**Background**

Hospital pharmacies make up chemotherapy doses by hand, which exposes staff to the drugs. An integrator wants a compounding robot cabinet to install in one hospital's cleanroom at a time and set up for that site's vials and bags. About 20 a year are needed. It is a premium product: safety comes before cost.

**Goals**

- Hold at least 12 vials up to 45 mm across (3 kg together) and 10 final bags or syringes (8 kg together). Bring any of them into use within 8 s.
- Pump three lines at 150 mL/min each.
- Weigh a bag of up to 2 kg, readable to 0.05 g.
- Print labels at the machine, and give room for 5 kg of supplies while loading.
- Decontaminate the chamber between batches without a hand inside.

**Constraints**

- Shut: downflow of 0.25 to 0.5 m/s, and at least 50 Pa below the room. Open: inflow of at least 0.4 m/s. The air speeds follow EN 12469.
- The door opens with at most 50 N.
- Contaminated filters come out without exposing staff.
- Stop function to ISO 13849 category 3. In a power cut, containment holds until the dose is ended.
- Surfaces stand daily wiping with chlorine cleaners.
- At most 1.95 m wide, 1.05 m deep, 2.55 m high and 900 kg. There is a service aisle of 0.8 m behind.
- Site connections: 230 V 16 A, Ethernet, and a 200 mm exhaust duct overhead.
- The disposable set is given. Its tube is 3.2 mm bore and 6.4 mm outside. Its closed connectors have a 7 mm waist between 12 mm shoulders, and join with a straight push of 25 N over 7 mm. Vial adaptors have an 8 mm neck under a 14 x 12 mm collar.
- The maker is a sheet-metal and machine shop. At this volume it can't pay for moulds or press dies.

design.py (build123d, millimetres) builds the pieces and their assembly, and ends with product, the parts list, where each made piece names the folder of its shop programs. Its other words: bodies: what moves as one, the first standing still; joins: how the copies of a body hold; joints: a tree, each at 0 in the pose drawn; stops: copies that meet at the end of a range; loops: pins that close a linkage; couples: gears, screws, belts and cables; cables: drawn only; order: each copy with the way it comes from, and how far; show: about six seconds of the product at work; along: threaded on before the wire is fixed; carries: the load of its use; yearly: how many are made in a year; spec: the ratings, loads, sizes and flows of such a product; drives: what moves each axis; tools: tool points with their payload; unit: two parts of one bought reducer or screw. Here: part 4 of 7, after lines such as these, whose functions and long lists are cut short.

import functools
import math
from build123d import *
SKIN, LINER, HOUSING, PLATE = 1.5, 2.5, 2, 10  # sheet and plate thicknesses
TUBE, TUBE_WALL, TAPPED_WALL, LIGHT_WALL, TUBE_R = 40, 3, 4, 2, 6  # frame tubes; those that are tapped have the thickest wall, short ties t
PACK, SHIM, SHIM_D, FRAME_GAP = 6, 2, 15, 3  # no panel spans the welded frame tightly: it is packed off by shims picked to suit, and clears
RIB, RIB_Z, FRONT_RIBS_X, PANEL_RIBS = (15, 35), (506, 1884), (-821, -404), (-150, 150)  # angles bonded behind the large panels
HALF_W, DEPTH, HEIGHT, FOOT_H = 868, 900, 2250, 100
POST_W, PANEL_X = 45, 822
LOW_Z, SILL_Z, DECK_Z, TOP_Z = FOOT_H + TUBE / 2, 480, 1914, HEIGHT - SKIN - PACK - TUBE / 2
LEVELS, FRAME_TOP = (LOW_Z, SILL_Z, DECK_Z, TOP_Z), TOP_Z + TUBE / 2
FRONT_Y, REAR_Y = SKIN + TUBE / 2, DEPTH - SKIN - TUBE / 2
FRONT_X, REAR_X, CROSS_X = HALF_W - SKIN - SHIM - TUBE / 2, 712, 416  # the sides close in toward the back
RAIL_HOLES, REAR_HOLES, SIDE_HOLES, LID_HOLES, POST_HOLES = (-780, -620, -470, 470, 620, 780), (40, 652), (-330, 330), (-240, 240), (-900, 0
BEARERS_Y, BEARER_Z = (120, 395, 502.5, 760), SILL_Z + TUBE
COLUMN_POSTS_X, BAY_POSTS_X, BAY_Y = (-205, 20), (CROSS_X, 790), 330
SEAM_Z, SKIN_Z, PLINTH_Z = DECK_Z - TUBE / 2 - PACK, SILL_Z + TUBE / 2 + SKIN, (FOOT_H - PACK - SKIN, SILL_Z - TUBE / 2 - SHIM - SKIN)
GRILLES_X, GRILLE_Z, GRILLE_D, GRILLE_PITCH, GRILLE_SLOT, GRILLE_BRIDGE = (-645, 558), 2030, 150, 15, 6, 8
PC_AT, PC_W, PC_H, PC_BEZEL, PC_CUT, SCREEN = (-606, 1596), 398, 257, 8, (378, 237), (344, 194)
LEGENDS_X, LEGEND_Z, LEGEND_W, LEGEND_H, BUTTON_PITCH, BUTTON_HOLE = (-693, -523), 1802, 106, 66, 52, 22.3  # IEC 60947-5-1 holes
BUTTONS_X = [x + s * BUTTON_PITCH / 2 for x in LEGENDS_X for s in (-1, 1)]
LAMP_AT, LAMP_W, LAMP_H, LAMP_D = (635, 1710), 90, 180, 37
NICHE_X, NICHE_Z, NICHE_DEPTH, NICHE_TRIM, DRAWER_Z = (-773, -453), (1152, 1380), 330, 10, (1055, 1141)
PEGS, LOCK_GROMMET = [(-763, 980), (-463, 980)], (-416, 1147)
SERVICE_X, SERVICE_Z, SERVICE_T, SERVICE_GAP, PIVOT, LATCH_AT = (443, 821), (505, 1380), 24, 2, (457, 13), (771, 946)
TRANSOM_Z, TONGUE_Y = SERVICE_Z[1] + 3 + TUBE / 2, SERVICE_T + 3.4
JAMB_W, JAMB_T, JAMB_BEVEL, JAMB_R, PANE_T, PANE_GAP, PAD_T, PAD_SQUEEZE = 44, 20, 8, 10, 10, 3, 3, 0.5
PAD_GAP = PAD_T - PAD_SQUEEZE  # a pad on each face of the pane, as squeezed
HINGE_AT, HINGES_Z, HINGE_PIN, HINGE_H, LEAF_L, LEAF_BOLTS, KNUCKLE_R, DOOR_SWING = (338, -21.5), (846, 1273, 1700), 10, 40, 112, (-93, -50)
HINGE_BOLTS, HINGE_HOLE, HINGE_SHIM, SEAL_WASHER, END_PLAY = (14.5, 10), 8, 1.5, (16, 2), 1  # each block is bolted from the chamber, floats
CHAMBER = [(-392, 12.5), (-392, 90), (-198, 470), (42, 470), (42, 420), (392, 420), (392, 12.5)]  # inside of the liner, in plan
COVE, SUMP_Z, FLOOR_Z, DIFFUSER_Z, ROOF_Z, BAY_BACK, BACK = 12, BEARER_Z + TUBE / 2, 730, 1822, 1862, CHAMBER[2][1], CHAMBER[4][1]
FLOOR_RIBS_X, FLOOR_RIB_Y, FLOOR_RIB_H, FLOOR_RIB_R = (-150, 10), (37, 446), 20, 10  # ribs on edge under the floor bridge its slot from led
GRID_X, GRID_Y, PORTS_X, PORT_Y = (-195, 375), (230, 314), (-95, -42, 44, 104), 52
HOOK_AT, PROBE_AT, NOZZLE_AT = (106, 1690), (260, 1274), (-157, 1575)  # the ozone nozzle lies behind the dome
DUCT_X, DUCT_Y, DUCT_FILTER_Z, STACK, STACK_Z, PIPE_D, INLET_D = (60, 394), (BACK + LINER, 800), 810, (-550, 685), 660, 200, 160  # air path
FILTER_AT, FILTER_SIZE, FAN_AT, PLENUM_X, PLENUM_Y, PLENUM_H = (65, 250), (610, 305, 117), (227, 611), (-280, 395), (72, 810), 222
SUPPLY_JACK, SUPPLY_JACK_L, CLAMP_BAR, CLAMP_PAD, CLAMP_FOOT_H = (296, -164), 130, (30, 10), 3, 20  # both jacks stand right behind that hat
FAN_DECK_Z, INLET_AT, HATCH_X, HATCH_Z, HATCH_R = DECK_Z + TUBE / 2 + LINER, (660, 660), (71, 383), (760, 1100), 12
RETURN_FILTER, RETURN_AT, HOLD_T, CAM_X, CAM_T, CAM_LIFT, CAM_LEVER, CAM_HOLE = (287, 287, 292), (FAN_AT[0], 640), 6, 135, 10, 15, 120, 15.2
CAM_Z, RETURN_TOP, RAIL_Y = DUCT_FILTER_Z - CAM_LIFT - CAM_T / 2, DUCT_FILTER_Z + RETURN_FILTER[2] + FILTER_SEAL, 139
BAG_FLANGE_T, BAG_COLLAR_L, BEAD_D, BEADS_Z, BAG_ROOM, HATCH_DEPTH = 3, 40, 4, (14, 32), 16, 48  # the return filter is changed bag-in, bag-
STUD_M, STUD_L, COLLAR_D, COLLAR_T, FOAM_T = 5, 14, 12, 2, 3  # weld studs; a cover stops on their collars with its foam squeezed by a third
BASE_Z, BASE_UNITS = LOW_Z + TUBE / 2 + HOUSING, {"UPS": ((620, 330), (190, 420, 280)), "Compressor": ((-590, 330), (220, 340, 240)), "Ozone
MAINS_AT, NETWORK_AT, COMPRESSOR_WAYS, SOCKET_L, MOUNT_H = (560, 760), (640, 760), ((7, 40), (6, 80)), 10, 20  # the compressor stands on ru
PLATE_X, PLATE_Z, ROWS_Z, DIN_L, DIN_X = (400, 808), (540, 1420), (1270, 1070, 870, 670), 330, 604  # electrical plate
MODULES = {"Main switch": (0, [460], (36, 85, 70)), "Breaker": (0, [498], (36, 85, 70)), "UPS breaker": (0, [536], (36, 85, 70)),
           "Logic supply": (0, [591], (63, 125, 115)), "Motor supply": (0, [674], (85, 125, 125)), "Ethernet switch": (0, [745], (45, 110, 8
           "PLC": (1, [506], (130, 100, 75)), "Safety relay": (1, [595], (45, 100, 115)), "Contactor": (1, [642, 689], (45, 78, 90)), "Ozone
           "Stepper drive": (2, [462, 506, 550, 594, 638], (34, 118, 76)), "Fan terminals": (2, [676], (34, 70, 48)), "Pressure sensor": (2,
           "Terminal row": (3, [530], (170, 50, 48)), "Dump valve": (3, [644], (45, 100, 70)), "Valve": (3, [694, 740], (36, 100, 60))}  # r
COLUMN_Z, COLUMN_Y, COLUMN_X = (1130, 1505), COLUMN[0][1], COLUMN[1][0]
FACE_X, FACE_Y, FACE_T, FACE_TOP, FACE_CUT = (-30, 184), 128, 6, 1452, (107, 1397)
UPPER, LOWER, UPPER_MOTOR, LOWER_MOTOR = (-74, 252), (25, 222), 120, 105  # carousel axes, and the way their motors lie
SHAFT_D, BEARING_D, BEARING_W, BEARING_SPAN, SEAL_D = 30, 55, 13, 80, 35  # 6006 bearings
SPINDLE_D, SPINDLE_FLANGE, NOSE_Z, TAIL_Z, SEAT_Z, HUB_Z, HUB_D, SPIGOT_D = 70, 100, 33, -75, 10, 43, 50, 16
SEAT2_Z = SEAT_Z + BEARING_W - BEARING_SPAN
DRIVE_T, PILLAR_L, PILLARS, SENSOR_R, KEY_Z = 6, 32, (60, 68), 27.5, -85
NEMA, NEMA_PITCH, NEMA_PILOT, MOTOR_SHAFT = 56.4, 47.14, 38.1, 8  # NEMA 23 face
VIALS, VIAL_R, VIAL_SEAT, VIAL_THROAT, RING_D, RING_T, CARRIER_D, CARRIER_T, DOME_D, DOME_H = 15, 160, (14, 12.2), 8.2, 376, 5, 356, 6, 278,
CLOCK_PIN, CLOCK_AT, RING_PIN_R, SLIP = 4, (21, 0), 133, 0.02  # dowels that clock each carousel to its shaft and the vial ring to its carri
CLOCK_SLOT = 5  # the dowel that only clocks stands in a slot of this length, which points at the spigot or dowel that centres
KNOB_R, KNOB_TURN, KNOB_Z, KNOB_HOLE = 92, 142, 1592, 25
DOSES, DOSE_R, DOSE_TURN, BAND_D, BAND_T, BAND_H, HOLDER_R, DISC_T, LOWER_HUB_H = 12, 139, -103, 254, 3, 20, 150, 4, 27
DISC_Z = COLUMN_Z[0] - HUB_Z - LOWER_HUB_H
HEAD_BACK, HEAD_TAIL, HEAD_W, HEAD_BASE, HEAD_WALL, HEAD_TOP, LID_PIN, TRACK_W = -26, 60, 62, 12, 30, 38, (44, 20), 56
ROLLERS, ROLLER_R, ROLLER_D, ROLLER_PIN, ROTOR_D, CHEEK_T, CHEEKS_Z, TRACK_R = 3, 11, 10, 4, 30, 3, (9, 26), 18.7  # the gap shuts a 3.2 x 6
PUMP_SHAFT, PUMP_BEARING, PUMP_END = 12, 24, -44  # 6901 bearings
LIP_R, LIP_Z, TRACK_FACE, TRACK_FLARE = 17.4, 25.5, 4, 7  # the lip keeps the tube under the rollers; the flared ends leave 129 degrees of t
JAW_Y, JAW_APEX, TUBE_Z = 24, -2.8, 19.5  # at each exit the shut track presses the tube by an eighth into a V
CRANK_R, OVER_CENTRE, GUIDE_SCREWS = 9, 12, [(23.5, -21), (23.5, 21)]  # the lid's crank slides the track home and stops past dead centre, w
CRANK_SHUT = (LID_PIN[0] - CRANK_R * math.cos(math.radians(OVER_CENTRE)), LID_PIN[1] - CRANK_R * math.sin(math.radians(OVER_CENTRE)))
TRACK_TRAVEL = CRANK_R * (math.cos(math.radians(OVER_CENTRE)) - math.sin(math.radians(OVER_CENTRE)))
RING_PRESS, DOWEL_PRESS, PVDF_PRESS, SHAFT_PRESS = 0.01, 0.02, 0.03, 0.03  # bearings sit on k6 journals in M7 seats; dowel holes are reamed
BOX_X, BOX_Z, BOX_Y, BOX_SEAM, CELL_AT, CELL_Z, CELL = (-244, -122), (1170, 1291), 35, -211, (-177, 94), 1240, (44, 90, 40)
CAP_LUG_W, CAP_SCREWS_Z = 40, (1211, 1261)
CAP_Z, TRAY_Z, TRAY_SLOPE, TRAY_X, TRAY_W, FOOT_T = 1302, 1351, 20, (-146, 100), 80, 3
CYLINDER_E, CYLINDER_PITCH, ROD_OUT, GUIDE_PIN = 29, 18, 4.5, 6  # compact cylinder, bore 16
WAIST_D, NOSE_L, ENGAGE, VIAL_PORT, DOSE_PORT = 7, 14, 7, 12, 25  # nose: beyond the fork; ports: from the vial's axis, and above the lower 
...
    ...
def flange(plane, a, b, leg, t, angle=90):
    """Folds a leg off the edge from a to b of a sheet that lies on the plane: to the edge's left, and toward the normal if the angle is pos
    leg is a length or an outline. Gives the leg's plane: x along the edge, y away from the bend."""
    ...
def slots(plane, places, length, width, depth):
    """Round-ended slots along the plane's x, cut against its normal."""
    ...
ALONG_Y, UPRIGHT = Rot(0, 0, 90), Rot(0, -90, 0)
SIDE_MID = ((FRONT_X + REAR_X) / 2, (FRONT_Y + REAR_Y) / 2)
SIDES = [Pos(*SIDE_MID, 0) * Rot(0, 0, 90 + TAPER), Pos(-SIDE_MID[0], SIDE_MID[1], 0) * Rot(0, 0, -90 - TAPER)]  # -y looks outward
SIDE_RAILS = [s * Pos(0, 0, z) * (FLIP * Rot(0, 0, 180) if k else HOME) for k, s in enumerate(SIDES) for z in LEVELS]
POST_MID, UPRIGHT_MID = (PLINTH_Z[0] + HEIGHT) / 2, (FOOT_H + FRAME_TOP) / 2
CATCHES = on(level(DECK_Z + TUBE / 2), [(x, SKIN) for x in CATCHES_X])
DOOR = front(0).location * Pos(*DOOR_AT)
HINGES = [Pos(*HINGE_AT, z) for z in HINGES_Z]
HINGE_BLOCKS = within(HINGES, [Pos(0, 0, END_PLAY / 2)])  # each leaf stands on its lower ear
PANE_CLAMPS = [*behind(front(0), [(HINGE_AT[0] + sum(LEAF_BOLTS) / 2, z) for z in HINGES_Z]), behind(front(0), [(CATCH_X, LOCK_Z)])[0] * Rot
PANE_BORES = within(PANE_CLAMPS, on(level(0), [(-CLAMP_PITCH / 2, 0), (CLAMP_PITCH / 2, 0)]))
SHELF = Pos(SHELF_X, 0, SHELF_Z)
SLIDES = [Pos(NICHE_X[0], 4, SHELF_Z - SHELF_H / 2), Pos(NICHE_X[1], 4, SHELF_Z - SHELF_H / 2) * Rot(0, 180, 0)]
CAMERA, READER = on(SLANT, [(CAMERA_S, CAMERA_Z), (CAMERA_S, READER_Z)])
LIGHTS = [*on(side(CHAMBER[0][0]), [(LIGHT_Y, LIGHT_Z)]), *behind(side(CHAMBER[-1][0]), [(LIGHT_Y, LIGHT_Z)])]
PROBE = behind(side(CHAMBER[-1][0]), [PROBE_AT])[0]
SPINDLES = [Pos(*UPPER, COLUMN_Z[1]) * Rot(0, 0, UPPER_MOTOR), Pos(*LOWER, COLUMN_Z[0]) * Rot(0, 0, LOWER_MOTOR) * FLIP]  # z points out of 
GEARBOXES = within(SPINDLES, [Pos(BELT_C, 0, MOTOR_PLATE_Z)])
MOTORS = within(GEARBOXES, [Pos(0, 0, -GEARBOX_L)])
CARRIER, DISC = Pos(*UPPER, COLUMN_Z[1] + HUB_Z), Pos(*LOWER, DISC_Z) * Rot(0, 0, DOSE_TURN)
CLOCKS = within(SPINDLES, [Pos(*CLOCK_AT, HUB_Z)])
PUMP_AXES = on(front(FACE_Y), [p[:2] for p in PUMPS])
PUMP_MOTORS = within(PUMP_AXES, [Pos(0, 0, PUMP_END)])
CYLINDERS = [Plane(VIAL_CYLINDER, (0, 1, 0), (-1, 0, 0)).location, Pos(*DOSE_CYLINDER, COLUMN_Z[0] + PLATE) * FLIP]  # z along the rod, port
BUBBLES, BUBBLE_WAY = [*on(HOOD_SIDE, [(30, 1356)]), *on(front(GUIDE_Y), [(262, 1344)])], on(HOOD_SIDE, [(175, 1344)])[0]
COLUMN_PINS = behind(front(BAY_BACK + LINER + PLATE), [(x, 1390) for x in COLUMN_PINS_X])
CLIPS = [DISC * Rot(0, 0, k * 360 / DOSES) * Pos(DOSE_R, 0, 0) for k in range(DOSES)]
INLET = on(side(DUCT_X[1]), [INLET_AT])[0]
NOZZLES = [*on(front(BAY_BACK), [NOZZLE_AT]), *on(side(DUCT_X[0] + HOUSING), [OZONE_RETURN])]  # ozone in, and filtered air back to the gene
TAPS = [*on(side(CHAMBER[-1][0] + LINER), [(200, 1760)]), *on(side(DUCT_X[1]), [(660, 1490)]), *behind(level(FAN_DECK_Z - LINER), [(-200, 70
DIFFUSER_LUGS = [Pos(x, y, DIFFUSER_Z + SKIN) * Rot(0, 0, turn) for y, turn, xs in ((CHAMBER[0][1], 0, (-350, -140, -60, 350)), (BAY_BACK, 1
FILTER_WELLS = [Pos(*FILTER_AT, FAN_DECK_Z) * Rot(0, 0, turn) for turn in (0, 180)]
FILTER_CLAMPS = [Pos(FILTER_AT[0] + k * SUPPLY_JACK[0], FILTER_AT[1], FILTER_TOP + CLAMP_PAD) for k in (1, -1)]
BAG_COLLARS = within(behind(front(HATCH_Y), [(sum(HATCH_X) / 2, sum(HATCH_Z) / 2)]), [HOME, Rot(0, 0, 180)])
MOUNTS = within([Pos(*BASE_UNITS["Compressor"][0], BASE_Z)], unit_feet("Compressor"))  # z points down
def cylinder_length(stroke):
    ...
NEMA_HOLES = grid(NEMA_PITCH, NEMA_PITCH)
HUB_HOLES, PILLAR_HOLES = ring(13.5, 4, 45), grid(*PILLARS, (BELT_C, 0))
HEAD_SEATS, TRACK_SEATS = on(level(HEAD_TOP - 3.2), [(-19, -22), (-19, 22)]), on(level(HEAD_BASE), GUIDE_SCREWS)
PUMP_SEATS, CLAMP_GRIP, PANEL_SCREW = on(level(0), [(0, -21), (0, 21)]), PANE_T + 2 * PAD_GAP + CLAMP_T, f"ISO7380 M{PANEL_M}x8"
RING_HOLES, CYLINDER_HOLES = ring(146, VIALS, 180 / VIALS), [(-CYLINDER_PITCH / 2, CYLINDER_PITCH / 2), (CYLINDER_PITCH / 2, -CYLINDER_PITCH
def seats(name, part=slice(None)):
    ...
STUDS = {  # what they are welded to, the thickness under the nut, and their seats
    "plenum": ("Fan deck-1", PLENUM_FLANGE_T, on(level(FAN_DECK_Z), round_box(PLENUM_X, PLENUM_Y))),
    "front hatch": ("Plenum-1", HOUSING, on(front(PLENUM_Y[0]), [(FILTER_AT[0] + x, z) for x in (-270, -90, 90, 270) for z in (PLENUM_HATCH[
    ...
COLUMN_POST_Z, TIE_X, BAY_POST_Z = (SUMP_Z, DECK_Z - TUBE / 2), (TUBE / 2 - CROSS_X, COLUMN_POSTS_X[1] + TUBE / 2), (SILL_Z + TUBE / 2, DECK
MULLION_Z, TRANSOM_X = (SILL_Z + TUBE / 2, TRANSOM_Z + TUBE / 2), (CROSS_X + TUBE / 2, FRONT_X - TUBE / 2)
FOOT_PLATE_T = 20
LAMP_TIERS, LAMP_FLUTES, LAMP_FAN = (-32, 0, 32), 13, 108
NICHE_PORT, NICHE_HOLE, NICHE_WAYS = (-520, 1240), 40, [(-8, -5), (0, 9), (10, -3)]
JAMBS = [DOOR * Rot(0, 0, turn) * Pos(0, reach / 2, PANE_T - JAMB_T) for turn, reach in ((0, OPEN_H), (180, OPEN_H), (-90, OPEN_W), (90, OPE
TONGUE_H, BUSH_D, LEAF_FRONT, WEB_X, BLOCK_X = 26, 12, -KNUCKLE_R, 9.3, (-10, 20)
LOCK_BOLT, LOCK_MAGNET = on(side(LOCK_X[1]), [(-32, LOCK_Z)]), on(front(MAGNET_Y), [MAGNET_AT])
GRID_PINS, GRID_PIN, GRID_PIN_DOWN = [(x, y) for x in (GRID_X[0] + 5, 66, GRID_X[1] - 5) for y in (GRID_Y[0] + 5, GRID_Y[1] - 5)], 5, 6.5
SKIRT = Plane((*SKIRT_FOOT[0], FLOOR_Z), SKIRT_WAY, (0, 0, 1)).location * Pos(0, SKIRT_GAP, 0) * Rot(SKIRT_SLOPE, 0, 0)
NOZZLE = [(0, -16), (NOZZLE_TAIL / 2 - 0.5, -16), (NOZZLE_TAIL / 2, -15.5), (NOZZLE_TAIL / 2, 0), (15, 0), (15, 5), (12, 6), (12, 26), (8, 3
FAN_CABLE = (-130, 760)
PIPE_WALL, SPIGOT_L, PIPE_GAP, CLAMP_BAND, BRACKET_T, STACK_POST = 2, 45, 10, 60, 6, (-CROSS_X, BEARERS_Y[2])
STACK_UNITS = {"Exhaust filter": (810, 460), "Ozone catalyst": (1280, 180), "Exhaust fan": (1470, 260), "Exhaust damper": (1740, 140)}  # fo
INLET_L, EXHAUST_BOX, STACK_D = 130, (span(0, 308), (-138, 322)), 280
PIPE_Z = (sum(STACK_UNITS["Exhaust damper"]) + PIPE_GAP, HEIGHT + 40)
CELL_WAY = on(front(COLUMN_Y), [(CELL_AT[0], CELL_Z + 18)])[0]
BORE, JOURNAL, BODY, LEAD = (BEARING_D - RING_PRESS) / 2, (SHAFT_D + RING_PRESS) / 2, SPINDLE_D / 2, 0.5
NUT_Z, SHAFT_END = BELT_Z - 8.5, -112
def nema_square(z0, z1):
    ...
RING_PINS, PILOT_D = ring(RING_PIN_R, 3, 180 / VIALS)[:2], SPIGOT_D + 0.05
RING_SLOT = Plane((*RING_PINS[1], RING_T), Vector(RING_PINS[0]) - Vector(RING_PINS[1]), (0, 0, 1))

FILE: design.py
def vial_plate(outside, t):
    """A disc with a seat for each vial adaptor: its neck passes the throat, and its flatted collar drops into the seat, which aims its port at the coupler."""
    with BuildSketch() as plate:
        Circle(outside / 2)
        with PolarLocations(VIAL_R, VIALS):
            RectangleRounded(*VIAL_SEAT, 1.5, mode=CUT)
            Rectangle(RING_D / 2 - VIAL_R, VIAL_THROAT, align=(Align.MIN, Align.CENTER), mode=CUT)
        with PolarLocations(outside / 2 + 4, VIALS):
            Circle((outside / 2 - VIAL_R) / 2, mode=CUT)  # its lead-in
    extrude(plate.sketch, amount=t)


def make_carrier():
    with BuildPart() as carrier:
        vial_plate(CARRIER_D, CARRIER_T)
        drill([Pos(0, 0, CARRIER_T)], PILOT_D, CARRIER_T)
        drill(on(level(CARRIER_T), ring(84, 5)), 82, CARRIER_T)
        drill(seen_from(CARRIER, seats("Carrier screw")), CLEAR[4], CARRIER_T)
        drill(on(level(CARRIER_T), RING_HOLES), 4, CARRIER_T)
        boss(CLOCK_PIN - DOWEL_PRESS, 0, CARRIER_T, seen_from(CARRIER, CLOCKS[:1]) + on(level(0), RING_PINS), CUT)
    return carrier.part


def make_vial_ring():
    with BuildPart() as vial_ring:
        vial_plate(RING_D, RING_T)
        drill([Pos(0, 0, RING_T)], DOME_D - 28, RING_T)
        drill(on(level(RING_T), RING_HOLES), CLEAR[4], RING_T)
        drill(on(level(RING_T), RING_PINS[:1]), CLOCK_PIN + SLIP, RING_T)
        slots(RING_SLOT, [(0, 0)], CLOCK_SLOT, CLOCK_PIN + SLIP, RING_T)
    return vial_ring.part


DOME_FLAT = 25  # radius of the crown's flat, where the blank is clamped
DOME_R = ((DOME_D / 2 - DOME_FLAT) ** 2 + DOME_H ** 2) / (2 * DOME_H)
DOME_LIFT, KNOB_AT = DOME_H + SKIN * (DOME_R - DOME_H) / DOME_R, ring(KNOB_R, 1, KNOB_TURN)[0]
KNOB = [(0, 0), (12, 0), (12.45, 0.45), (12.45, 30), (19, 30), (20, 31), (20, 48), (18, 50), (0, 50)]


def make_dome():
    """Crown at z = 0, opening toward +z."""
    end = math.degrees(math.asin((DOME_D / 2 - DOME_FLAT) / DOME_R))
    with BuildPart() as dome:
        with BuildSketch(Plane.XZ):
            with BuildLine():
                outer, inner = (CenterArc((DOME_FLAT, DOME_R), r, -90, end) for r in (DOME_R, DOME_R - SKIN))
                Polyline(outer @ 0, (0, 0), (0, SKIN), inner @ 0)
                Line(outer @ 1, inner @ 1)
            make_face()
        revolve()
        boss(KNOB_HOLE, 0, DOME_H, [Pos(KNOB_AT[0], -KNOB_AT[1])], CUT)
    return dome.part


def make_dome_knob():
    with BuildPart() as knob:
        turned(KNOB)
    return knob.part


LOWER_HUB = [(HUB_D / 2 - LEAD, 0), (HUB_D / 2, LEAD), (HUB_D / 2, LOWER_HUB_H - LEAD), (HUB_D / 2 - LEAD, LOWER_HUB_H), (SPIGOT_D / 2, LOWER_HUB_H), (SPIGOT_D / 2, LOWER_HUB_H + DISC_T - LEAD),
             (SPIGOT_D / 2 - LEAD, LOWER_HUB_H + DISC_T), (6, LOWER_HUB_H + DISC_T), (6, 3.5), (PILOT_D / 2, 3.5), (PILOT_D / 2, LEAD), (PILOT_D / 2 + LEAD, 0)]
CLIP_T, CLIP_HALF, CLIP_THUMB = 10, 10.5, Pos(6.5, 3.5, 5) * Rot(-90, 0, 0)  # where the tip of its thumb screw stands
DISC_PIN = (*tuple(seen_from(DISC, CLOCKS[1:])[0].position)[:2], 0)
DISC_SLOT = Plane(DISC_PIN, DISC_PIN, (0, 0, 1))


def make_lower_hub():
    with BuildPart() as hub:
        turned(LOWER_HUB)
        drill(on(level(LOWER_HUB_H), HUB_HOLES), CLEAR[4], LOWER_HUB_H)
        drill([Pos(*CLOCK_AT, LOWER_HUB_H)], CLOCK_PIN - DOWEL_PRESS, LOWER_HUB_H)
    return hub.part


def make_lower_disc():
    with BuildPart() as disc:
        with BuildSketch():
            Circle(BAND_D / 2 + 3)
            with PolarLocations(HOLDER_R - 15, DOSES):
                RectangleRounded(30, 26, 5)  # a holder for each bag or syringe
            with PolarLocations(DOSE_R + 10, DOSES):
                SlotCenterToCenter(20, FORK_W, mode=CUT)  # the connector slides in from outside, one shoulder above the fork and one below
            Circle(PILOT_D / 2, mode=CUT)
            with PolarLocations(78, 6):
                Circle(28, mode=CUT)
        extrude(amount=-DISC_T)
        drill(seen_from(DISC, seats("Disc screw")), CLEAR[4], DISC_T)
        slots(DISC_SLOT, [(0, 0)], CLOCK_SLOT, CLOCK_PIN + SLIP, DISC_T)
    return disc.part


def make_band():
    with BuildPart() as band:
        turned(corners((BAND_D / 2 - BAND_T, BAND_D / 2), (0, BAND_H)))
    return band.part


def make_port_clip():
    """Stands round the connector's upper shoulder; its thumb screw bars the way out."""
    with BuildPart() as clip:
        slab(level(0), [(-CLIP_HALF, -CLIP_HALF, 8), (10, -CLIP_HALF, 1), (10, CLIP_HALF, 1), (-CLIP_HALF, CLIP_HALF, 8)], CLIP_T)
        slots(level(CLIP_T), [(10, 0)], 20 + SHOULDER_D, SHOULDER_D, CLIP_T)
        boss(3, 0, THUMB_L, [CLIP_THUMB], CUT)
    return clip.part


# ======================================================================== tube pump, three times: x toward the lid, z out of the faceplate
FLAT_X, ROTOR_SHAFT, SHAFT_TIP, PUMP_JOURNAL = 3.4, 8, CHEEKS_Z[1] + CHEEK_T - 0.2, (PUMP_SHAFT + RING_PRESS) / 2
PUMP_SPINDLE = [(MOTOR_SHAFT / 2 + 0.01, PUMP_END + 4), (8.5, PUMP_END + 4), (9, PUMP_END + 4.5), (9, -20), (7.5, -18), (PUMP_JOURNAL, -18), (PUMP_JOURNAL, CHEEKS_Z[0] - 1.5), (PUMP_JOURNAL - 0.6, CHEEKS_Z[0]),
                (ROTOR_SHAFT / 2, CHEEKS_Z[0]), (ROTOR_SHAFT / 2, SHAFT_TIP - 0.3), (ROTOR_SHAFT / 2 - 0.3, SHAFT_TIP), (0, SHAFT_TIP), (0, PUMP_END + 22), (MOTOR_SHAFT / 2 + 0.01, PUMP_END + 22)]
ROLLER = bush(ROLLER_PIN + 0.1, ROLLER_D, CHEEKS_Z[0] + CHEEK_T + 0.2, CHEEKS_Z[1] - 0.2)
ROTOR_SPACER = bush(ROTOR_SHAFT + 0.1, 11, CHEEKS_Z[0] + CHEEK_T, CHEEKS_Z[1])
LID_HALF, LID_CROWN = HEAD_W / 2 + 1, 7
LID_CRANK = bush(0, ROLLER_PIN, -LID_HALF, LID_HALF)
TAIL = LID_PIN[0] + LID_PIN[1] - HEAD_BASE  # the open lid stands on this end


def make_pump_housing():
    with BuildPart() as housing:
        nema_square(PUMP_END, -FACE_T)
        boss(ROTOR_D, -FACE_T, 3)
        for d, z0, z1 in ((22, -FACE_T, 3), (PUMP_BEARING - RING_PRESS, -18, -FACE_T), (26, PUMP_END, -18), (NEMA_PILOT + 0.1, PUMP_END, PUMP_END + 2.5)):
            boss(d, z0, z1, mode=CUT)
        tap(PUMP_SEATS, 4, 8, FACE_T)
        tap(behind(level(PUMP_END), NEMA_HOLES), 5, 9)
        drill(on(side(NEMA / 2), [(0, PUMP_END + 12)]), 6, NEMA / 2)  # reaches the set screw
    return housing.part


def make_pump_shaft():
    with BuildPart() as shaft:
        turned(PUMP_SPINDLE)
        block((FLAT_X, ROTOR_SHAFT), (-4, 4), (CHEEKS_Z[0], SHAFT_TIP), CUT)
        tap([Pos(0, 0, SHAFT_TIP)], 4, 9)
        drill(on(side(9), [(0, PUMP_END + 12)]), 4, 7)
    return shaft.part


def make_rotor_cheek():
    with BuildPart() as cheek:
        with BuildSketch():
            Circle(ROTOR_D / 2)
            Circle(ROTOR_SHAFT / 2 + 0.05, mode=CUT)
            with Locations((FLAT_X + 1.05, 0)):
                Rectangle(2, 6)
        extrude(amount=CHEEK_T)
        drill(on(level(CHEEK_T), ring(ROLLER_R, ROLLERS)), ROLLER_PIN - DOWEL_PRESS, CHEEK_T)
    return cheek.part


def make_rotor_spacer():  # the rotor's screw clamps both cheeks through it
    with BuildPart() as spacer:
        turned(ROTOR_SPACER)
    return spacer.part


def make_roller():
    with BuildPart() as roller:
        turned(ROLLER)
    return roller.part


LUG_Y, TRACK_BACK = 20, 30.5


def jaw_notch(mouth):
    """The V that takes the tube, in x and z, from its apex out to x = mouth."""
    return [(mouth, TUBE_Z + JAW_APEX - mouth), (JAW_APEX, TUBE_Z, 2), (mouth, TUBE_Z - JAW_APEX + mouth)]


def make_pump_body(notched=True):
    jaw, half = TRACK_FACE - 0.3, HEAD_W / 2
    wall = [(HEAD_BACK, half, 9), (jaw, half, 1), (jaw, JAW_Y, 1), (-4, JAW_Y, 3.5)]
    with BuildPart() as body:
        slab(level(0), corners((HEAD_BACK, HEAD_TAIL), span(0, HEAD_W)), HEAD_BASE, 9)
        slab(level(HEAD_BASE), wall + [(x, -y, r) for x, y, r in wall[::-1]], HEAD_WALL - HEAD_BASE)
        boss(2 * ROLLER_R + ROLLER_D + 3, HEAD_BASE, HEAD_WALL, mode=CUT)
        for k in (-1, 1):
            block((LID_PIN[0] - 4.5, LID_PIN[0] + 7), (k * LUG_Y, k * TRACK_W / 2), (HEAD_BASE, LID_PIN[1] + 4.5))  # the lid's lugs
            if notched:
                slab(front(k * (half - 6) + 6), jaw_notch(TRACK_FACE), 12, mode=CUT)
        drill([Pos(0, 0, HEAD_BASE)], ROTOR_D + 1, 4)
        drill([FLIP], ROTOR_D + 0.1, 3.5)
        drill([FLIP], PUMP_SHAFT + 2, HEAD_BASE)
        drill(on(front(-half), [LID_PIN]), ROLLER_PIN - PVDF_PRESS, HEAD_W)
        drill(HEAD_SEATS, CLEAR[3], HEAD_TOP)
        drill(TRACK_SEATS, 4, HEAD_BASE)
    return body.part


def make_pump_cap():
    with BuildPart() as cap:
        half = [(HEAD_BACK, HEAD_W / 2, 9), (-8, HEAD_W / 2, 6), (2, 17, 6), (16, 11, 12)]
        slab(level(HEAD_WALL), half + [(x, -y, r) for x, y, r in half[::-1]], HEAD_TOP - HEAD_WALL)
        drill([Pos(0, 0, HEAD_WALL) * FLIP], 12, 3)  # room for the rotor's screw
        drill(HEAD_SEATS, CLEAR[3], HEAD_TOP)
        boss(6, 0, 3.2, HEAD_SEATS, CUT)
    return cap.part


TRACK_TOP, YOKE_W, YOKE_FLOOR = HEAD_WALL - 0.2, ROLLER_PIN + 0.1, 15


def make_pump_track(yoked=True):
    """As it stands when shut: it slides on two shoulder screws, and the lid's crank runs in the yoke across its tail."""
    half = [(TRACK_FACE, TRACK_W / 2, 1), (TRACK_BACK, TRACK_W / 2, 2), (TRACK_BACK, LUG_Y - 0.2, 3.5), (CRANK_SHUT[0] + 5.5, LUG_Y - 0.2, 1)]
    slot_x, slot_l = GUIDE_SCREWS[0][0] - TRACK_TRAVEL / 2 + 0.1, TRACK_TRAVEL + 0.2
    with BuildPart() as track:
        for radius, z0, z1 in ((TRACK_R, HEAD_BASE, LIP_Z), (LIP_R, LIP_Z, TRACK_TOP)):
            with BuildSketch(level(z0)) as plan_:
                add(outline(half + [(x, -y, r) for x, y, r in half[::-1]]))
                Circle(radius, mode=CUT)
                fillet(plan_.vertices().sort_by_distance((TRACK_FACE, 0, 0))[:2], TRACK_FLARE + TRACK_R - radius)
            extrude(amount=z1 - z0)
        for width, z in ((5.2, HEAD_BASE), (9.6, HEAD_BASE + 9.8)):
            slots(level(TRACK_TOP), [(slot_x, y) for _, y in GUIDE_SCREWS], slot_l + width, width, TRACK_TOP - z)
        if yoked:
            block(span(CRANK_SHUT[0], YOKE_W), span(0, TRACK_W), (YOKE_FLOOR, TRACK_TOP), CUT)
    return track.part


def make_pump_lid():
    eaves, top = HEAD_TOP - 2, HEAD_TOP + LID_CROWN
    with BuildPart() as lid:
        slab(front(LID_HALF), [(6, HEAD_BASE), (TAIL, HEAD_BASE, 10), (TAIL, top - 1), (6, top - 1)], 2 * LID_HALF)
        with BuildSketch(side(0)):  # the crown
            with BuildLine():
                Polyline((-LID_HALF, eaves), (-LID_HALF, top), (LID_HALF, top), (LID_HALF, eaves))
                ThreePointArc((-LID_HALF, eaves), (0, eaves + LID_CROWN), (LID_HALF, eaves))
            make_face()
        extrude(amount=HEAD_TAIL, mode=CUT)
        block((0, HEAD_TAIL), span(0, TRACK_W + 0.4), (HEAD_BASE, HEAD_WALL), CUT)
        boss(2 * TRACK_R + 3, HEAD_WALL, top, mode=CUT)
        drill(on(front(-LID_HALF), [LID_PIN, CRANK_SHUT]), ROLLER_PIN - PVDF_PRESS, 2 * LID_HALF)
    return lid.part


def make_lid_crank():
    with BuildPart() as pin:
        turned(LID_CRANK)
    return pin.part


# ======================================================================== bag scale
BOX_DEPTH = COLUMN_Y - 2 * HOUSING - BOX_Y
POST_H = CAP_Z - CELL_Z - CELL[2]
SCALE_POST = [(CLEAR[6] / 2, 0), (7.5, 0), (8, 0.5), (8, POST_H - 8), (29.5, POST_H - 8), (30, POST_H - 7.5), (30, POST_H - 2), (28, POST_H), (5.5, POST_H), (5.5, POST_H - 10), (CLEAR[6] / 2, POST_H - 10)]


def make_box_top():
    with BuildPart() as top:
        bent(front(COLUMN_Y - HOUSING), [(BOX_X[1], BOX_Z[0] + HOUSING), (BOX_X[1], BOX_Z[1]), (BOX_X[0] + HOUSING, BOX_Z[1])], HOUSING, BOX_DEPTH)
        drill([Pos(*CELL_AT, BOX_Z[1])], 22, HOUSING)
        drill(seats("Cap screw"), CLEAR[4], HOUSING)
    return top.part


def make_box_bottom():
    with BuildPart() as bottom:
        bent(front(COLUMN_Y - HOUSING), [(BOX_X[0], BOX_Z[1]), (BOX_X[0], BOX_Z[0]), (BOX_X[1], BOX_Z[0])], HOUSING, BOX_DEPTH)
    return bottom.part


def make_box_strip():
    with BuildPart() as strip:
        slab(front(BOX_Y + HOUSING), corners((BOX_X[0], BOX_SEAM - 1.5), BOX_Z), HOUSING, 3)
    return strip.part


def make_box_cap():
    with BuildPart() as cap:
        slab(front(BOX_Y + HOUSING), corners((BOX_SEAM, BOX_X[1]), BOX_Z), HOUSING, 3)
    return cap.part


def make_cap_lug():
    with BuildPart() as lug:
        slab(side(-6), corners(span(0, CAP_LUG_W), (CAP_SCREWS_Z[0] - 10, CAP_SCREWS_Z[1] + 10)), 6)
        drill(on(side(0), [(0, z) for z in CAP_SCREWS_Z]), 4, 6)
    return lug.part


def make_scale_bracket():
    y0, y1 = CELL_AT[1] - 10, COLUMN_Y
    with BuildPart() as bracket:
        slab(side(CELL_AT[0] - 18), [(y0, CELL_Z - 18), (y1 - 12, CELL_Z - 18, 5), (y1 - 12, 1195), (y1, 1195), (y1, CELL_Z), (y0, CELL_Z)], 36)
        drill(seats("Bracket screw"), CLEAR[6], 12)
        drill(seats("Cell screw"), CLEAR[5], 18)
    return bracket.part


def make_load_cell():
    with BuildPart() as cell:
        slab(level(0), corners(span(0, CELL[0]), (-20, CELL[1] - 20)), CELL[2] - 4, 3)
        boss(16, 0, CELL[2])  # load receptor
        drill([Pos(0, 0, CELL[2])], 6, 11)
        drill(seen_from(Pos(*CELL_AT, CELL_Z), seats("Cell screw")), 5, 10, 18)
    return cell.part


def make_scale_post():
    with BuildPart() as post:
        turned(SCALE_POST)
        drill(on(level(POST_H), [(-14, 0), (14, 0)]), 4, 8)
    return post.part


def make_tray_foot():
    half, rise = 24, TRAY_Z - CAP_Z - 2 * FOOT_T
    lean = half * math.tan(math.radians(TRAY_SLOPE))
    with BuildPart() as foot:
        slab(level(0), corners((-half, half), (-12, 14)), FOOT_T)
        flange(level(0), (-half, 14), (half, 14), [(0, 0), (2 * half, 0), (2 * half, rise - lean), (0, rise + lean)], FOOT_T)
        drill(on(level(FOOT_T), [(-14, 0), (14, 0)]), CLEAR[4], FOOT_T)
    return foot.part


def make_bag_tray():
    (x0, x1), half, length = TRAY_X, TRAY_W / 2, TRAY_X[1] - TRAY_X[0]
    with BuildPart() as tray:
        slab(level(0), corners(TRAY_X, (-half, half)), SKIN)
        flange(level(0), (x0, half), (x1, half), [(0, 0), (length, 0), (length + 12, 32), (-8, 32, 3)], SKIN, 35)
        flange(level(0), (x1, -half), (x0, -half), [(0, 0), (length, 0), (length + 8, 32, 3), (-12, 32)], SKIN, 35)
        flange(level(0), (x1, half), (x1, -half), [(0, 0), (TRAY_W, 0), (TRAY_W + 25, 22), (TRAY_W, 42, 12), (0, 42, 12), (-25, 22)], SKIN, 55)
    return tray.part


# ======================================================================== couplers
def cylinder_ports(stroke):
    return on(front(-CYLINDER_E / 2), [(0, -6), (0, 6 - cylinder_length(stroke))])


def make_cylinder(stroke):
    """Compact air cylinder: its front face at z = 0."""
    length = cylinder_length(stroke)
    with BuildPart() as cylinder:
        slab(level(-length), corners(span(0, CYLINDER_E), span(0, CYLINDER_E)), length, 3)
        for x in (-CYLINDER_E / 2, CYLINDER_E / 2):  # sensor grooves
            block(span(x, 6), (-2, 2), (-length, 0), CUT)
        drill(on(level(0), grid(CYLINDER_PITCH, CYLINDER_PITCH)) + behind(level(-length), grid(CYLINDER_PITCH, CYLINDER_PITCH)), 4, 8)
        drill(cylinder_ports(stroke), 5, 5)
        drill([HOME], 8.1, 12)
        drill([HOME], 16, stroke + 10, 12)
    return cylinder.part


def make_piston_rod(stroke):
    with BuildPart() as rod:
        boss(8, -stroke - 12, ROD_OUT)
        boss(15.9, -stroke - 22, -stroke - 12)
        drill([Pos(0, 0, ROD_OUT)], 4, 10)
    return rod.part


def make_air_fitting():
    with BuildPart() as fitting:
        boss(5, -4, 0)
        hexagon(8, 0, 4)
        boss(9, 4, 16)
    return fitting.part


STROKE_SENSOR_L = 32


def make_stroke_sensor():
    """Lies in a cylinder's groove and reads where its piston is."""
    with BuildPart() as sensor:
        block((CYLINDER_E / 2 - 3, CYLINDER_E / 2), (-2, 2), (-STROKE_SENSOR_L, 0))
    return sensor.part


def make_coupler_stand():
    x0, back, floor = VIAL_CYLINDER[0], VIAL_CYLINDER[0] + cylinder_length(VIAL_STROKE), VIAL_CYLINDER[2] - CYLINDER_E / 2 - 0.5
    with BuildPart() as stand:
        face, foot = front(BEAM_Y), FACE_TOP + STAND_GAP
        slab(face, [(x0, foot), (back + 6, foot), (back + 6, floor + 30), (back, floor + 30), (back, floor), (x0, floor)], STAND_W)
        boss(13, 0, STAND_W, on(face, [(back - 4.4, floor + 4.4)]), CUT)  # relief in the corner
        drill(behind(side(x0), [(UPPER[1], VIAL_GUIDE_Z)]), GUIDE_PIN + 0.1, back + 6 - x0)
        drill(seats("Vial cylinder screw"), CLEAR[4], 6)
        drill(seats("Stand screw"), STAND_HOLE, STAND_W, STAND_WASHER[1])
    return stand.part


VIAL_HEAD_L, VIAL_GUIDE, WING_SLOT, WING_DEPTH = 21, VIAL_CYLINDER[2] - VIAL_GUIDE_Z, 8, SHOULDER_D / 2  # at full stroke the nose stays clear of the adaptor's collar
WING_Z = ROD_OUT + VIAL_HEAD_L - FORK_T - WING_SLOT / 2
VIAL_SEATED = VIAL_CYLINDER[0] - ROD_OUT - VIAL_HEAD_L - NOSE_L - (UPPER[0] + VIAL_R + VIAL_PORT) + ENGAGE  # 14.5 of 25
DOSE_SEATED = DOSE_HEAD_Z + (DOSE_HEAD_H - FORK_T) / 2 - NOSE_L - (DISC_Z + DOSE_PORT) + ENGAGE  # 11 of 15: each piston seats its connector short of its end cap
VIAL_THUMB, DOSE_THUMB = Pos(-1.5, -5.5, ROD_OUT + VIAL_HEAD_L - FORK_T / 2) * Rot(0, -90, 0), Pos(DOSE_AT[0] + 5.5, DOSE_AT[1] - 1.5, DOSE_HEAD_H / 2) * Rot(90, 0, 0)  # their tips


def make_vial_head(slotted=True):
    """In the cylinder's frame. The set's elbow connector drops into the fork; its elbow lies in the cross slot, from which the tube leaves upward."""
    nose = ROD_OUT + VIAL_HEAD_L
    with BuildPart() as head:
        slab(level(ROD_OUT), corners((-14, 14), (-13, VIAL_GUIDE + 8)), 12, 4)
        slab(level(ROD_OUT), corners((-10, 10), (-10, 12)), VIAL_HEAD_L, 4)
        drill([Pos(0, 0, nose)], FORK_W, VIAL_HEAD_L - 3)
        drill([Pos(0, 0, ROD_OUT + 3)], CLEAR[4], 3)
        drill([Pos(0, VIAL_GUIDE, ROD_OUT + 12)], GUIDE_PIN - DOWEL_PRESS, 12)
        if slotted:
            block((-14, 14), (-13, WING_DEPTH), span(WING_Z, WING_SLOT), CUT)
            block(span(0, FORK_W), (-10, 0), (WING_Z, nose), CUT)
            boss(3, 0, THUMB_L, [VIAL_THUMB], CUT)
    return head.part


COUNTERBORE = 7.5
DOSE_STEM = bush(CLEAR[4], 8, DOSE_HEAD_Z + DOSE_HEAD_H, COLUMN_Z[0] + PLATE - ROD_OUT)


def make_dose_head():
    with BuildPart() as head:
        top, relief = level(DOSE_HEAD_H), (DOSE_HEAD_H - FORK_T) / 2
        slab(level(0), [(-32, 76), (22, 76, 2), (22, 141, 5), (33, 141), (33, 168), (-32, 168)], DOSE_HEAD_H, 4)
        slab(level(8), corners((-24, 14), (100, 138)), DOSE_HEAD_H, 5, CUT)
        for z, width, depth in ((DOSE_HEAD_H, FORK_W, DOSE_HEAD_H), *((z, SHOULDER_D, relief) for z in (DOSE_HEAD_H, relief))):  # the fork, open to the right, and room for a shoulder above and below
            slots(level(z), [(DOSE_AT[0] + 20, DOSE_AT[1])], 40 + width, width, depth)
        drill(on(top, [DOSE_EYE]), 8, DOSE_HEAD_H)
        drill(on(top, [DOSE_GUIDE]), DOSE_PIN - SHAFT_PRESS, DOSE_HEAD_H)
        boss(3, 0, THUMB_L, [DOSE_THUMB], CUT)
        drill(on(top, [DOSE_CYLINDER]), CLEAR[4], DOSE_HEAD_H)
        drill(behind(level(0), [DOSE_CYLINDER]), COUNTERBORE, 5)
    return head.part


def make_guide_sleeve():  # its bushes stand 100 apart, against the fork's overhang of 70
    with BuildPart() as sleeve:
        turned(corners((GUIDE_BUSH[0] / 2, SLEEVE_D / 2), (0, SLEEVE_L)))
    return sleeve.part


def make_guide_bush():
    with BuildPart() as sleeve:
        turned(bush(DOSE_PIN + 0.06, GUIDE_BUSH[0] + 0.04, 0, GUIDE_BUSH[1]))
    return sleeve.part


def make_dose_stem():
    with BuildPart() as stem:
        turned(DOSE_STEM)
    return stem.part


def make_column_board():
    with BuildPart() as board:
        slab(level(0), corners(span(0, PCB[0]), span(0, PCB[1])), PCB_T, PCB[2])
        drill(on(level(PCB_T), grid(*PCB_HOLES)), 3.2, PCB_T)
    return board.part


# ======================================================================== standard parts
HEAD_D = {"ISO4762": {3: 5.5, 4: 7, 5: 8.5, 6: 10, 8: 13}, "ISO7380": {3: 5.7, 4: 7.6, 5: 9.5, 6: 10.5}, "ISO4017": {4: 7, 5: 8, 8: 13}}


@functools.cache
def make_screw(name):
    kind, size = name.split(" M")
    d, length = map(int, size.split("x"))
    with BuildPart() as screw:
        shank = [(0, -length), (0.38 * d, -length), (d / 2, 0.12 * d - length)]
        if kind == "ISO4762":
            r = HEAD_D[kind][d] / 2
            turned([*shank, (d / 2, 0), (r, 0), (r, 0.9 * d), (r - 0.1 * d, d), (0, d)])
            hexagon(0.8 * d, 0.45 * d, d, CUT)
        elif kind == "ISO7380":
            r = HEAD_D[kind][d] / 2
            turned([*shank, (d / 2, 0), (r, 0), (r, 0.08 * d), (0.9 * r, 0.22 * d), (0.45 * r, 0.55 * d), (0, 0.55 * d)])
            hexagon(0.6 * d, 0.2 * d, d, CUT)
        elif kind == "ISO10642":
            turned([*shank, (d / 2, -0.62 * d), (1.12 * d, 0), (0, 0)])
            hexagon(0.6 * d, -0.4 * d, 0, CUT)
        else:
            turned([*shank, (d / 2, 0), (0, 0)])
            if kind == "ISO4017":
                hexagon(HEAD_D[kind][d], 0, 0.68 * d)
            else:
                hexagon(0.5 * d, -0.48 * d, 0, CUT)
    return screw.part


def make_dowel(d, length):
    with BuildPart() as dowel:
        turned(bush(0, d, 0, length, d / 12))
    return dowel.part


def make_nut(d, af, h):
    with BuildPart() as nut:
        hexagon(af, 0, h)
        boss(d, 0, h, mode=CUT)
    return nut.part


def make_weld_stud():
    with BuildPart() as stud:
        turned([(0, 0), (COLLAR_D / 2, 0), (COLLAR_D / 2, COLLAR_T), (STUD_M / 2, COLLAR_T), (STUD_M / 2, STUD_L - 0.5), (STUD_M / 2 - 0.5, STUD_L), (0, STUD_L)])
    return stud.part


def make_stud_nut():  # DIN 6923 M5
    with BuildPart() as nut:
        turned([(0, 0), (5.9, 0), (5.9, 1), (3.9, 1.8), (0, 1.8)])
        hexagon(8, 0, 5)
        boss(STUD_M, 0, 5, mode=CUT)
    return nut.part


def make_thumb_screw():  # DIN 653 M3
    with BuildPart() as screw:
        turned([(0, -THUMB_L), (1.15, -THUMB_L), (1.5, 0.35 - THUMB_L), (1.5, 0), (5.7, 0), (6, 0.3), (6, 2.2), (5.7, 2.5), (0, 2.5)])
    return screw.part


def make_washer(bore, d, t):
    with BuildPart() as washer:
        turned(corners((bore / 2, d / 2), (0, t)))
    return washer.part


# ======================================================================== where each copy sits
def pair(x, y, z, turn=HOME):
    return [Pos(k * x, y, z) * turn for k in (1, -1)]


def module_places(name):
    row, xs, _ = MODULES[name]
    return on(front(BAY_Y), [(x, ROWS_Z[row]) for x in xs])


FEET = pair(FRONT_X, FRONT_Y, 0) + pair(REAR_X, REAR_Y, 0)
CONTROLS = on(front(-SKIN), [(x, LEGEND_Z) for x in BUTTONS_X])

PC, LAMP, LATCH = on(front(0), [PC_AT, LAMP_AT, LATCH_AT])
SIDE_PANELS, REAR_PANELS = within(SIDES, [Pos(0, -TUBE / 2, 0)]), pair(sum(REAR_HOLES) / 2, DEPTH, 0)
RIB_PAIR = [Pos(s, 0, 0) for s in PANEL_RIBS]
PLACES = {
    "Front upright": [Pos(k * FRONT_X, FRONT_Y, UPRIGHT_MID) * Rot(0, 0, 90 * k) * UPRIGHT for k in (1, -1)],
    "Rear upright": pair(REAR_X, REAR_Y, UPRIGHT_MID, UPRIGHT),
    "Front rail": [Pos(0, FRONT_Y, z) for z in (LOW_Z, TOP_Z)],
    "Sill rail": [Pos(0, FRONT_Y, SILL_Z)], "Deck rail": [Pos(0, FRONT_Y, DECK_Z)], "Header magnet": CATCHES,
    "Packer": within(seats("Header screw") + seats("Skin screw", slice(6)) + seats("Plinth screw", slice(6, None)), [Pos(0, 0, -SKIN - PACK)]),
    "Shim": within(seats("Plinth screw", slice(6)), [Pos(0, 0, -2 * SKIN - SHIM)]) + within(seats("Post screw"), [Pos(0, 0, -SKIN - SHIM)]),
    "Rear rail": [Pos(0, REAR_Y, z) for z in LEVELS],
    "Side rail": SIDE_RAILS,
    "Cross rail": [p for z in LEVELS for p in pair(CROSS_X, SIDE_MID[1], z, ALONG_Y)],
    "Bearer": [Pos(0, y, BEARER_Z) for y in BEARERS_Y],
    "Column post": [Pos(x, BEARERS_Y[2], sum(COLUMN_POST_Z) / 2) * UPRIGHT for x in (*COLUMN_POSTS_X, STACK_POST[0])],  # the third carries the exhaust stack
    "Post tie": [Pos(sum(TIE_X) / 2, BEARERS_Y[2], DECK_Z)],
    "Bay post": [Pos(x, BAY_Y + HOUSING + TUBE / 2, sum(BAY_POST_Z) / 2) * UPRIGHT for x in BAY_POSTS_X],
    "Mullion": [Pos(CROSS_X, FRONT_Y, sum(MULLION_Z) / 2) * UPRIGHT],
    "Transom": [Pos(sum(TRANSOM_X) / 2, FRONT_Y, TRANSOM_Z)],
    "Foot plate": within(FEET, [Pos(0, 0, FOOT_H)]),
    "Levelling foot": FEET, "Foot nut": within(FEET, [Pos(0, 0, FOOT_H - FOOT_PLATE_T - 8)]),
    "Fan bracket": on(front(FRONT_Y + TUBE / 2 + 5), [(x, GRILLE_Z) for x in GRILLES_X]),
    "Door keeper": on(front(SERVICE_T + 3), [(FRONT_X - TUBE / 2, LATCH_AT[1])]),
    "Drip strip": on(front(0), [(PANEL_X, SERVICE_Z[1] + SERVICE_GAP + 1)]),
    "Edge post": [Pos(HALF_W, 0, POST_MID), Pos(-HALF_W, 0, POST_MID) * Rot(0, 180, 0)],
    "Side panel": SIDE_PANELS, "Rear panel": REAR_PANELS,
    "Rib": [Pos(x, SKIN, 0) for x in FRONT_RIBS_X] + within(SIDE_PANELS + within(REAR_PANELS, [Pos(0, -SKIN, 0) * Rot(0, 0, 180)]), RIB_PAIR),
    "Door pivot": [Pos(*PIVOT, SILL_Z + TUBE / 2), Pos(*PIVOT, TRANSOM_Z - TUBE / 2) * FLIP],
    "Pivot washer": [Pos(*PIVOT, SKIN_Z)],
    "Latch cup": [LATCH], "Latch grip": [LATCH], "Latch tongue": [LATCH], "Latch nut": [LATCH * Pos(0, 0, -SKIN)],
    "Legend plate": on(front(0), [(x, LEGEND_Z) for x in LEGENDS_X]),
    "Stop collar": CONTROLS[:1], "Stop head": CONTROLS[:1], "White button": CONTROLS[1:2], "Key switch": CONTROLS[2:3], "Badge reader": CONTROLS[3:],
    "Contact block": within(CONTROLS, [Pos(0, 0, -2 * SKIN)]),
    "Panel PC": [PC], "Panel glass": [PC], "Panel display": [PC],
    "Signal lamp": [LAMP], "Lamp lens": within([LAMP], [Pos(0, y, 0) for y in LAMP_TIERS[::2]]), "Amber lens": [LAMP],
    "Bag peg": on(front(0), PEGS), "Grommet": on(front(0), [LOCK_GROMMET]), "Niche grommet": on(front(NICHE_DEPTH), [NICHE_PORT]),
    "Hood grommet": [*on(level(FACE_TOP), HOSE_HOLES), BUBBLE_WAY], "Fan grommet": [Pos(*FAN_CABLE, FAN_DECK_Z)], "Deck grommet": behind(level(COLUMN_Z[0]), [EYE_HOLE]),
    "Cell grommet": [CELL_WAY], "Lead grommet": on(level(FACE_TOP), [LEAD_HOLE]),
    "Column pin": within(COLUMN_PINS, [FLIP]), "Deck seal": [Pos(0, 0, COLUMN_Z[0] + PLATE / 2), Pos(0, 0, COLUMN_Z[1] - PLATE / 2)],
    "Niche cheek": [Pos(NICHE_X[0] - HOUSING, 0, 0), Pos(NICHE_X[1], 0, 0)],
    "Shelf": [SHELF], "Shelf top": [SHELF], "Slide outer": SLIDES, "Slide inner": SLIDES,
    "Printer": [Pos(-672, 20, NICHE_Z[0])], "Scanner": [Pos(-500, 70, NICHE_Z[0])],
    "Door rail": JAMBS[:2], "Hinge stile": JAMBS[2:3], "Lock stile": JAMBS[3:], "Gasket": [DOOR], "Pane": [DOOR],
    "Hinge block": HINGE_BLOCKS, "Hinge shim": HINGE_BLOCKS, "Hinge washer": within(seats("Hinge screw"), [Pos(0, 0, -SEAL_WASHER[1])]), "Hinge leaf": HINGES,
    "Hinge bush": within(HINGES, [Pos(0, 0, TONGUE_H / 2), FLIP * Pos(0, 0, TONGUE_H / 2)]),
    "Hinge pin": within(HINGE_BLOCKS, [Pos(0, 0, -HINGE_H / 2)]),
    "Pane pad": within(PANE_CLAMPS, [Pos(0, 0, -PANE_T - PAD_T)]) + PANE_CLAMPS, "Pane clamp": within(PANE_CLAMPS, [Pos(0, 0, PAD_GAP)]),
    "Pane spacer": PANE_BORES, "Pane bush": PANE_BORES, "Lock bolt": LOCK_BOLT, "Lock magnet": LOCK_MAGNET, "Lock armature": LOCK_MAGNET,
    "Ledge": [*on(level(FLOOR_Z - LINER), [(x, CHAMBER[0][1]) for x in (-174, 48, 270)] + [(275, BACK - 20), (-82, BAY_BACK - 20)]), Pos(CHAMBER[-1][0], 125, FLOOR_Z - LINER) * ALONG_Y],
    "Diffuser lug": DIFFUSER_LUGS, "Pressure tap": TAPS, "Ozone fitting": within(NOZZLES, [Pos(0, 0, NOZZLE[0][1]) * FLIP]),
    "Floor skirt": [SKIRT], "Floor grid": [Pos(0, 0, FLOOR_Z)], "Grid pin": on(level(FLOOR_Z - GRID_PIN_DOWN), GRID_PINS),
    "Floor port": on(level(FLOOR_Z), [(x, PORT_Y) for x in PORTS_X]), "Floor rib": on(level(FLOOR_Z - LINER), [(x, 0) for x in FLOOR_RIBS_X]),
    "Ozone nozzle": NOZZLES, "Bag hook": on(front(BACK), [HOOK_AT]),
    "Camera": [CAMERA], "Camera lens": [CAMERA], "Code reader": [READER], "Reader window": [READER], "Light strip": LIGHTS,
    "Air probe": [PROBE], "Probe nut": [PROBE * Pos(0, 0, -LINER)],
    "Supply filter": FILTER_WELLS[:1], "Filter well": FILTER_WELLS, **dict.fromkeys(("Filter clamp", "Clamp pad", "Clamp post"), FILTER_CLAMPS),
    "Clamp foot": within(FILTER_WELLS[:1], [Pos(SUPPLY_JACK[0], 0, 0), Pos(-SUPPLY_JACK[0], 0, CLAMP_FOOT_H) * Rot(0, 180, 0)]),
    "Return filter": [Pos(*RETURN_AT, DUCT_FILTER_Z)], "Filter cam": within([Pos(*RETURN_AT, CAM_Z)], pair(CAM_X, 0, 0)),
    "Filter rail": within([Pos(*RETURN_AT, CAM_Z)], [Pos(0, RAIL_Y, 0), Pos(0, -RAIL_Y, 0), Pos(0, -(RETURN_FILTER[1] + HOLD_T) / 2 - 1, 160)]),
    "Bag collar": BAG_COLLARS, "Bag bead": within(BAG_COLLARS, [Pos(0, 0, z) for z in BEADS_Z]),
    "Supply fan": [Pos(*FAN_AT, FAN_DECK_Z + COLLAR_T)], "Inlet damper": [INLET], "Inlet filter": [INLET * Pos(0, 0, INLET_L + PIPE_GAP)],
    "Weld stud": [seat for _, _, places in STUDS.values() for seat in places], "Stud nut": [seat * Pos(0, 0, COLLAR_T + grip) for _, grip, places in STUDS.values() for seat in places],
    "Earth lug": [places[0] * Pos(0, 0, COLLAR_T) for name, (_, _, places) in STUDS.items() if "earth" in name],
    "Exhaust branch": [Pos(*STACK, STACK_Z) * Rot(0, 90, 0) * Rot(0, 0, 180)], "Exhaust riser": [Pos(*STACK, STACK_Z)], "Exhaust spigot": [Pos(*STACK, PIPE_Z[0])],
    **{name: [Pos(*STACK, z) * Rot(0, 0, -90)] for name, (z, _) in STACK_UNITS.items()},
    "Spigot flange": [Pos(*STACK, FRAME_TOP)], "Stack bracket": [Pos(*STACK, z + SPIGOT_L) for z, _ in STACK_UNITS.values()],
    "Duct clamp": [Pos(*STACK, z - PIPE_GAP / 2) for z, _ in (*STACK_UNITS.values(), PIPE_Z)], "Inlet clamp": [INLET * Pos(0, 0, INLET_L + PIPE_GAP / 2)],
    "Bay fan": on(front(FRONT_Y + TUBE / 2 + 5 + 25), [(x, GRILLE_Z) for x in GRILLES_X]),
    **{name: [Pos(*at, BASE_Z + MOUNT_H * (name == "Compressor"))] for name, (at, _) in BASE_UNITS.items()}, "Rubber mount": MOUNTS,
    "Mains gland": [Pos(*MAINS_AT, BASE_Z - HOUSING) * FLIP], "Network gland": [Pos(*NETWORK_AT, BASE_Z - HOUSING) * FLIP],
    "Gland nut": [Pos(*MAINS_AT, BASE_Z) * FLIP, Pos(*NETWORK_AT, BASE_Z) * FLIP],
    "DIN rail": on(front(BAY_Y), [(DIN_X, z) for z in ROWS_Z]), "Rail nut": within(seats("Rail screw"), [Pos(0, 0, -1 - HOUSING) * FLIP]),
    **{name: module_places(name) for name in MODULES},
    "Luer park": [Pos(234, GUIDE_Y + GUIDE_T / 2, 1516)], "Bubble sensor": BUBBLES,
    **dict.fromkeys(("Spindle housing", "Spindle shaft", "Bearing spacer", "Key", "Lock nut", "Big pulley", "Belt", "Drive plate", "Motor plate"), SPINDLES),
    **dict.fromkeys(("Spindle bearing inner", "Spindle bearing outer"), within(SPINDLES, [Pos(0, 0, SEAT_Z), Pos(0, 0, SEAT2_Z - BEARING_W)])),
    "Spindle seal": within(SPINDLES, [Pos(0, 0, NOSE_Z - 8)]), "Seal cover": SPINDLES[1:],
    "Pillar": within(SPINDLES, behind(level(TAIL_Z - DRIVE_T), PILLAR_HOLES)),
    "Home sensor": within(SPINDLES, [Pos(SENSOR_R, 0, NUT_Z - 2.5)]),
    **dict.fromkeys(("Gearbox", "Gearbox sun", "Gearbox carrier", "Small pulley"), GEARBOXES),
    "Carousel motor": MOTORS, "Carousel rotor": MOTORS,
    "Carrier": [CARRIER], "Vial ring": [CARRIER * Pos(0, 0, CARRIER_T)], "Dome": [CARRIER * Pos(0, 0, CARRIER_T + RING_T + DOME_LIFT) * FLIP],
    "Dome knob": [Pos(*UPPER, KNOB_Z) * Pos(*KNOB_AT)], "Lower hub": [SPINDLES[1] * Pos(0, 0, HUB_Z)], "Lower disc": [DISC], "Band": [DISC], "Port clip": CLIPS,
    "Carrier pin": [CLOCKS[0] * Pos(0, 0, -4), *within([CARRIER], on(level(0), RING_PINS))], "Hub pin": [CLOCKS[1] * Pos(0, 0, -4), CLOCKS[1] * Pos(0, 0, LOWER_HUB_H + DISC_T) * FLIP],
    "Thumb screw": within([*within(CLIPS, [CLIP_THUMB]), Pos(0, 0, DOSE_HEAD_Z) * DOSE_THUMB, CYLINDERS[0] * VIAL_THUMB], [Pos(0, 0, THUMB_L)]),
    **dict.fromkeys(("Pump housing", "Pump shaft", "Rotor spacer"), PUMP_AXES),
    **dict.fromkeys(("Pump bearing inner", "Pump bearing outer"), within(PUMP_AXES, [Pos(0, 0, -12), Pos(0, 0, -18)])),
    "Pump seal": within(PUMP_AXES, [Pos(0, 0, -4)]),
    "Pump motor": PUMP_MOTORS, "Pump rotor": PUMP_MOTORS,
    "Rotor cheek": within(PUMP_AXES, [Pos(0, 0, z) for z in CHEEKS_Z]),
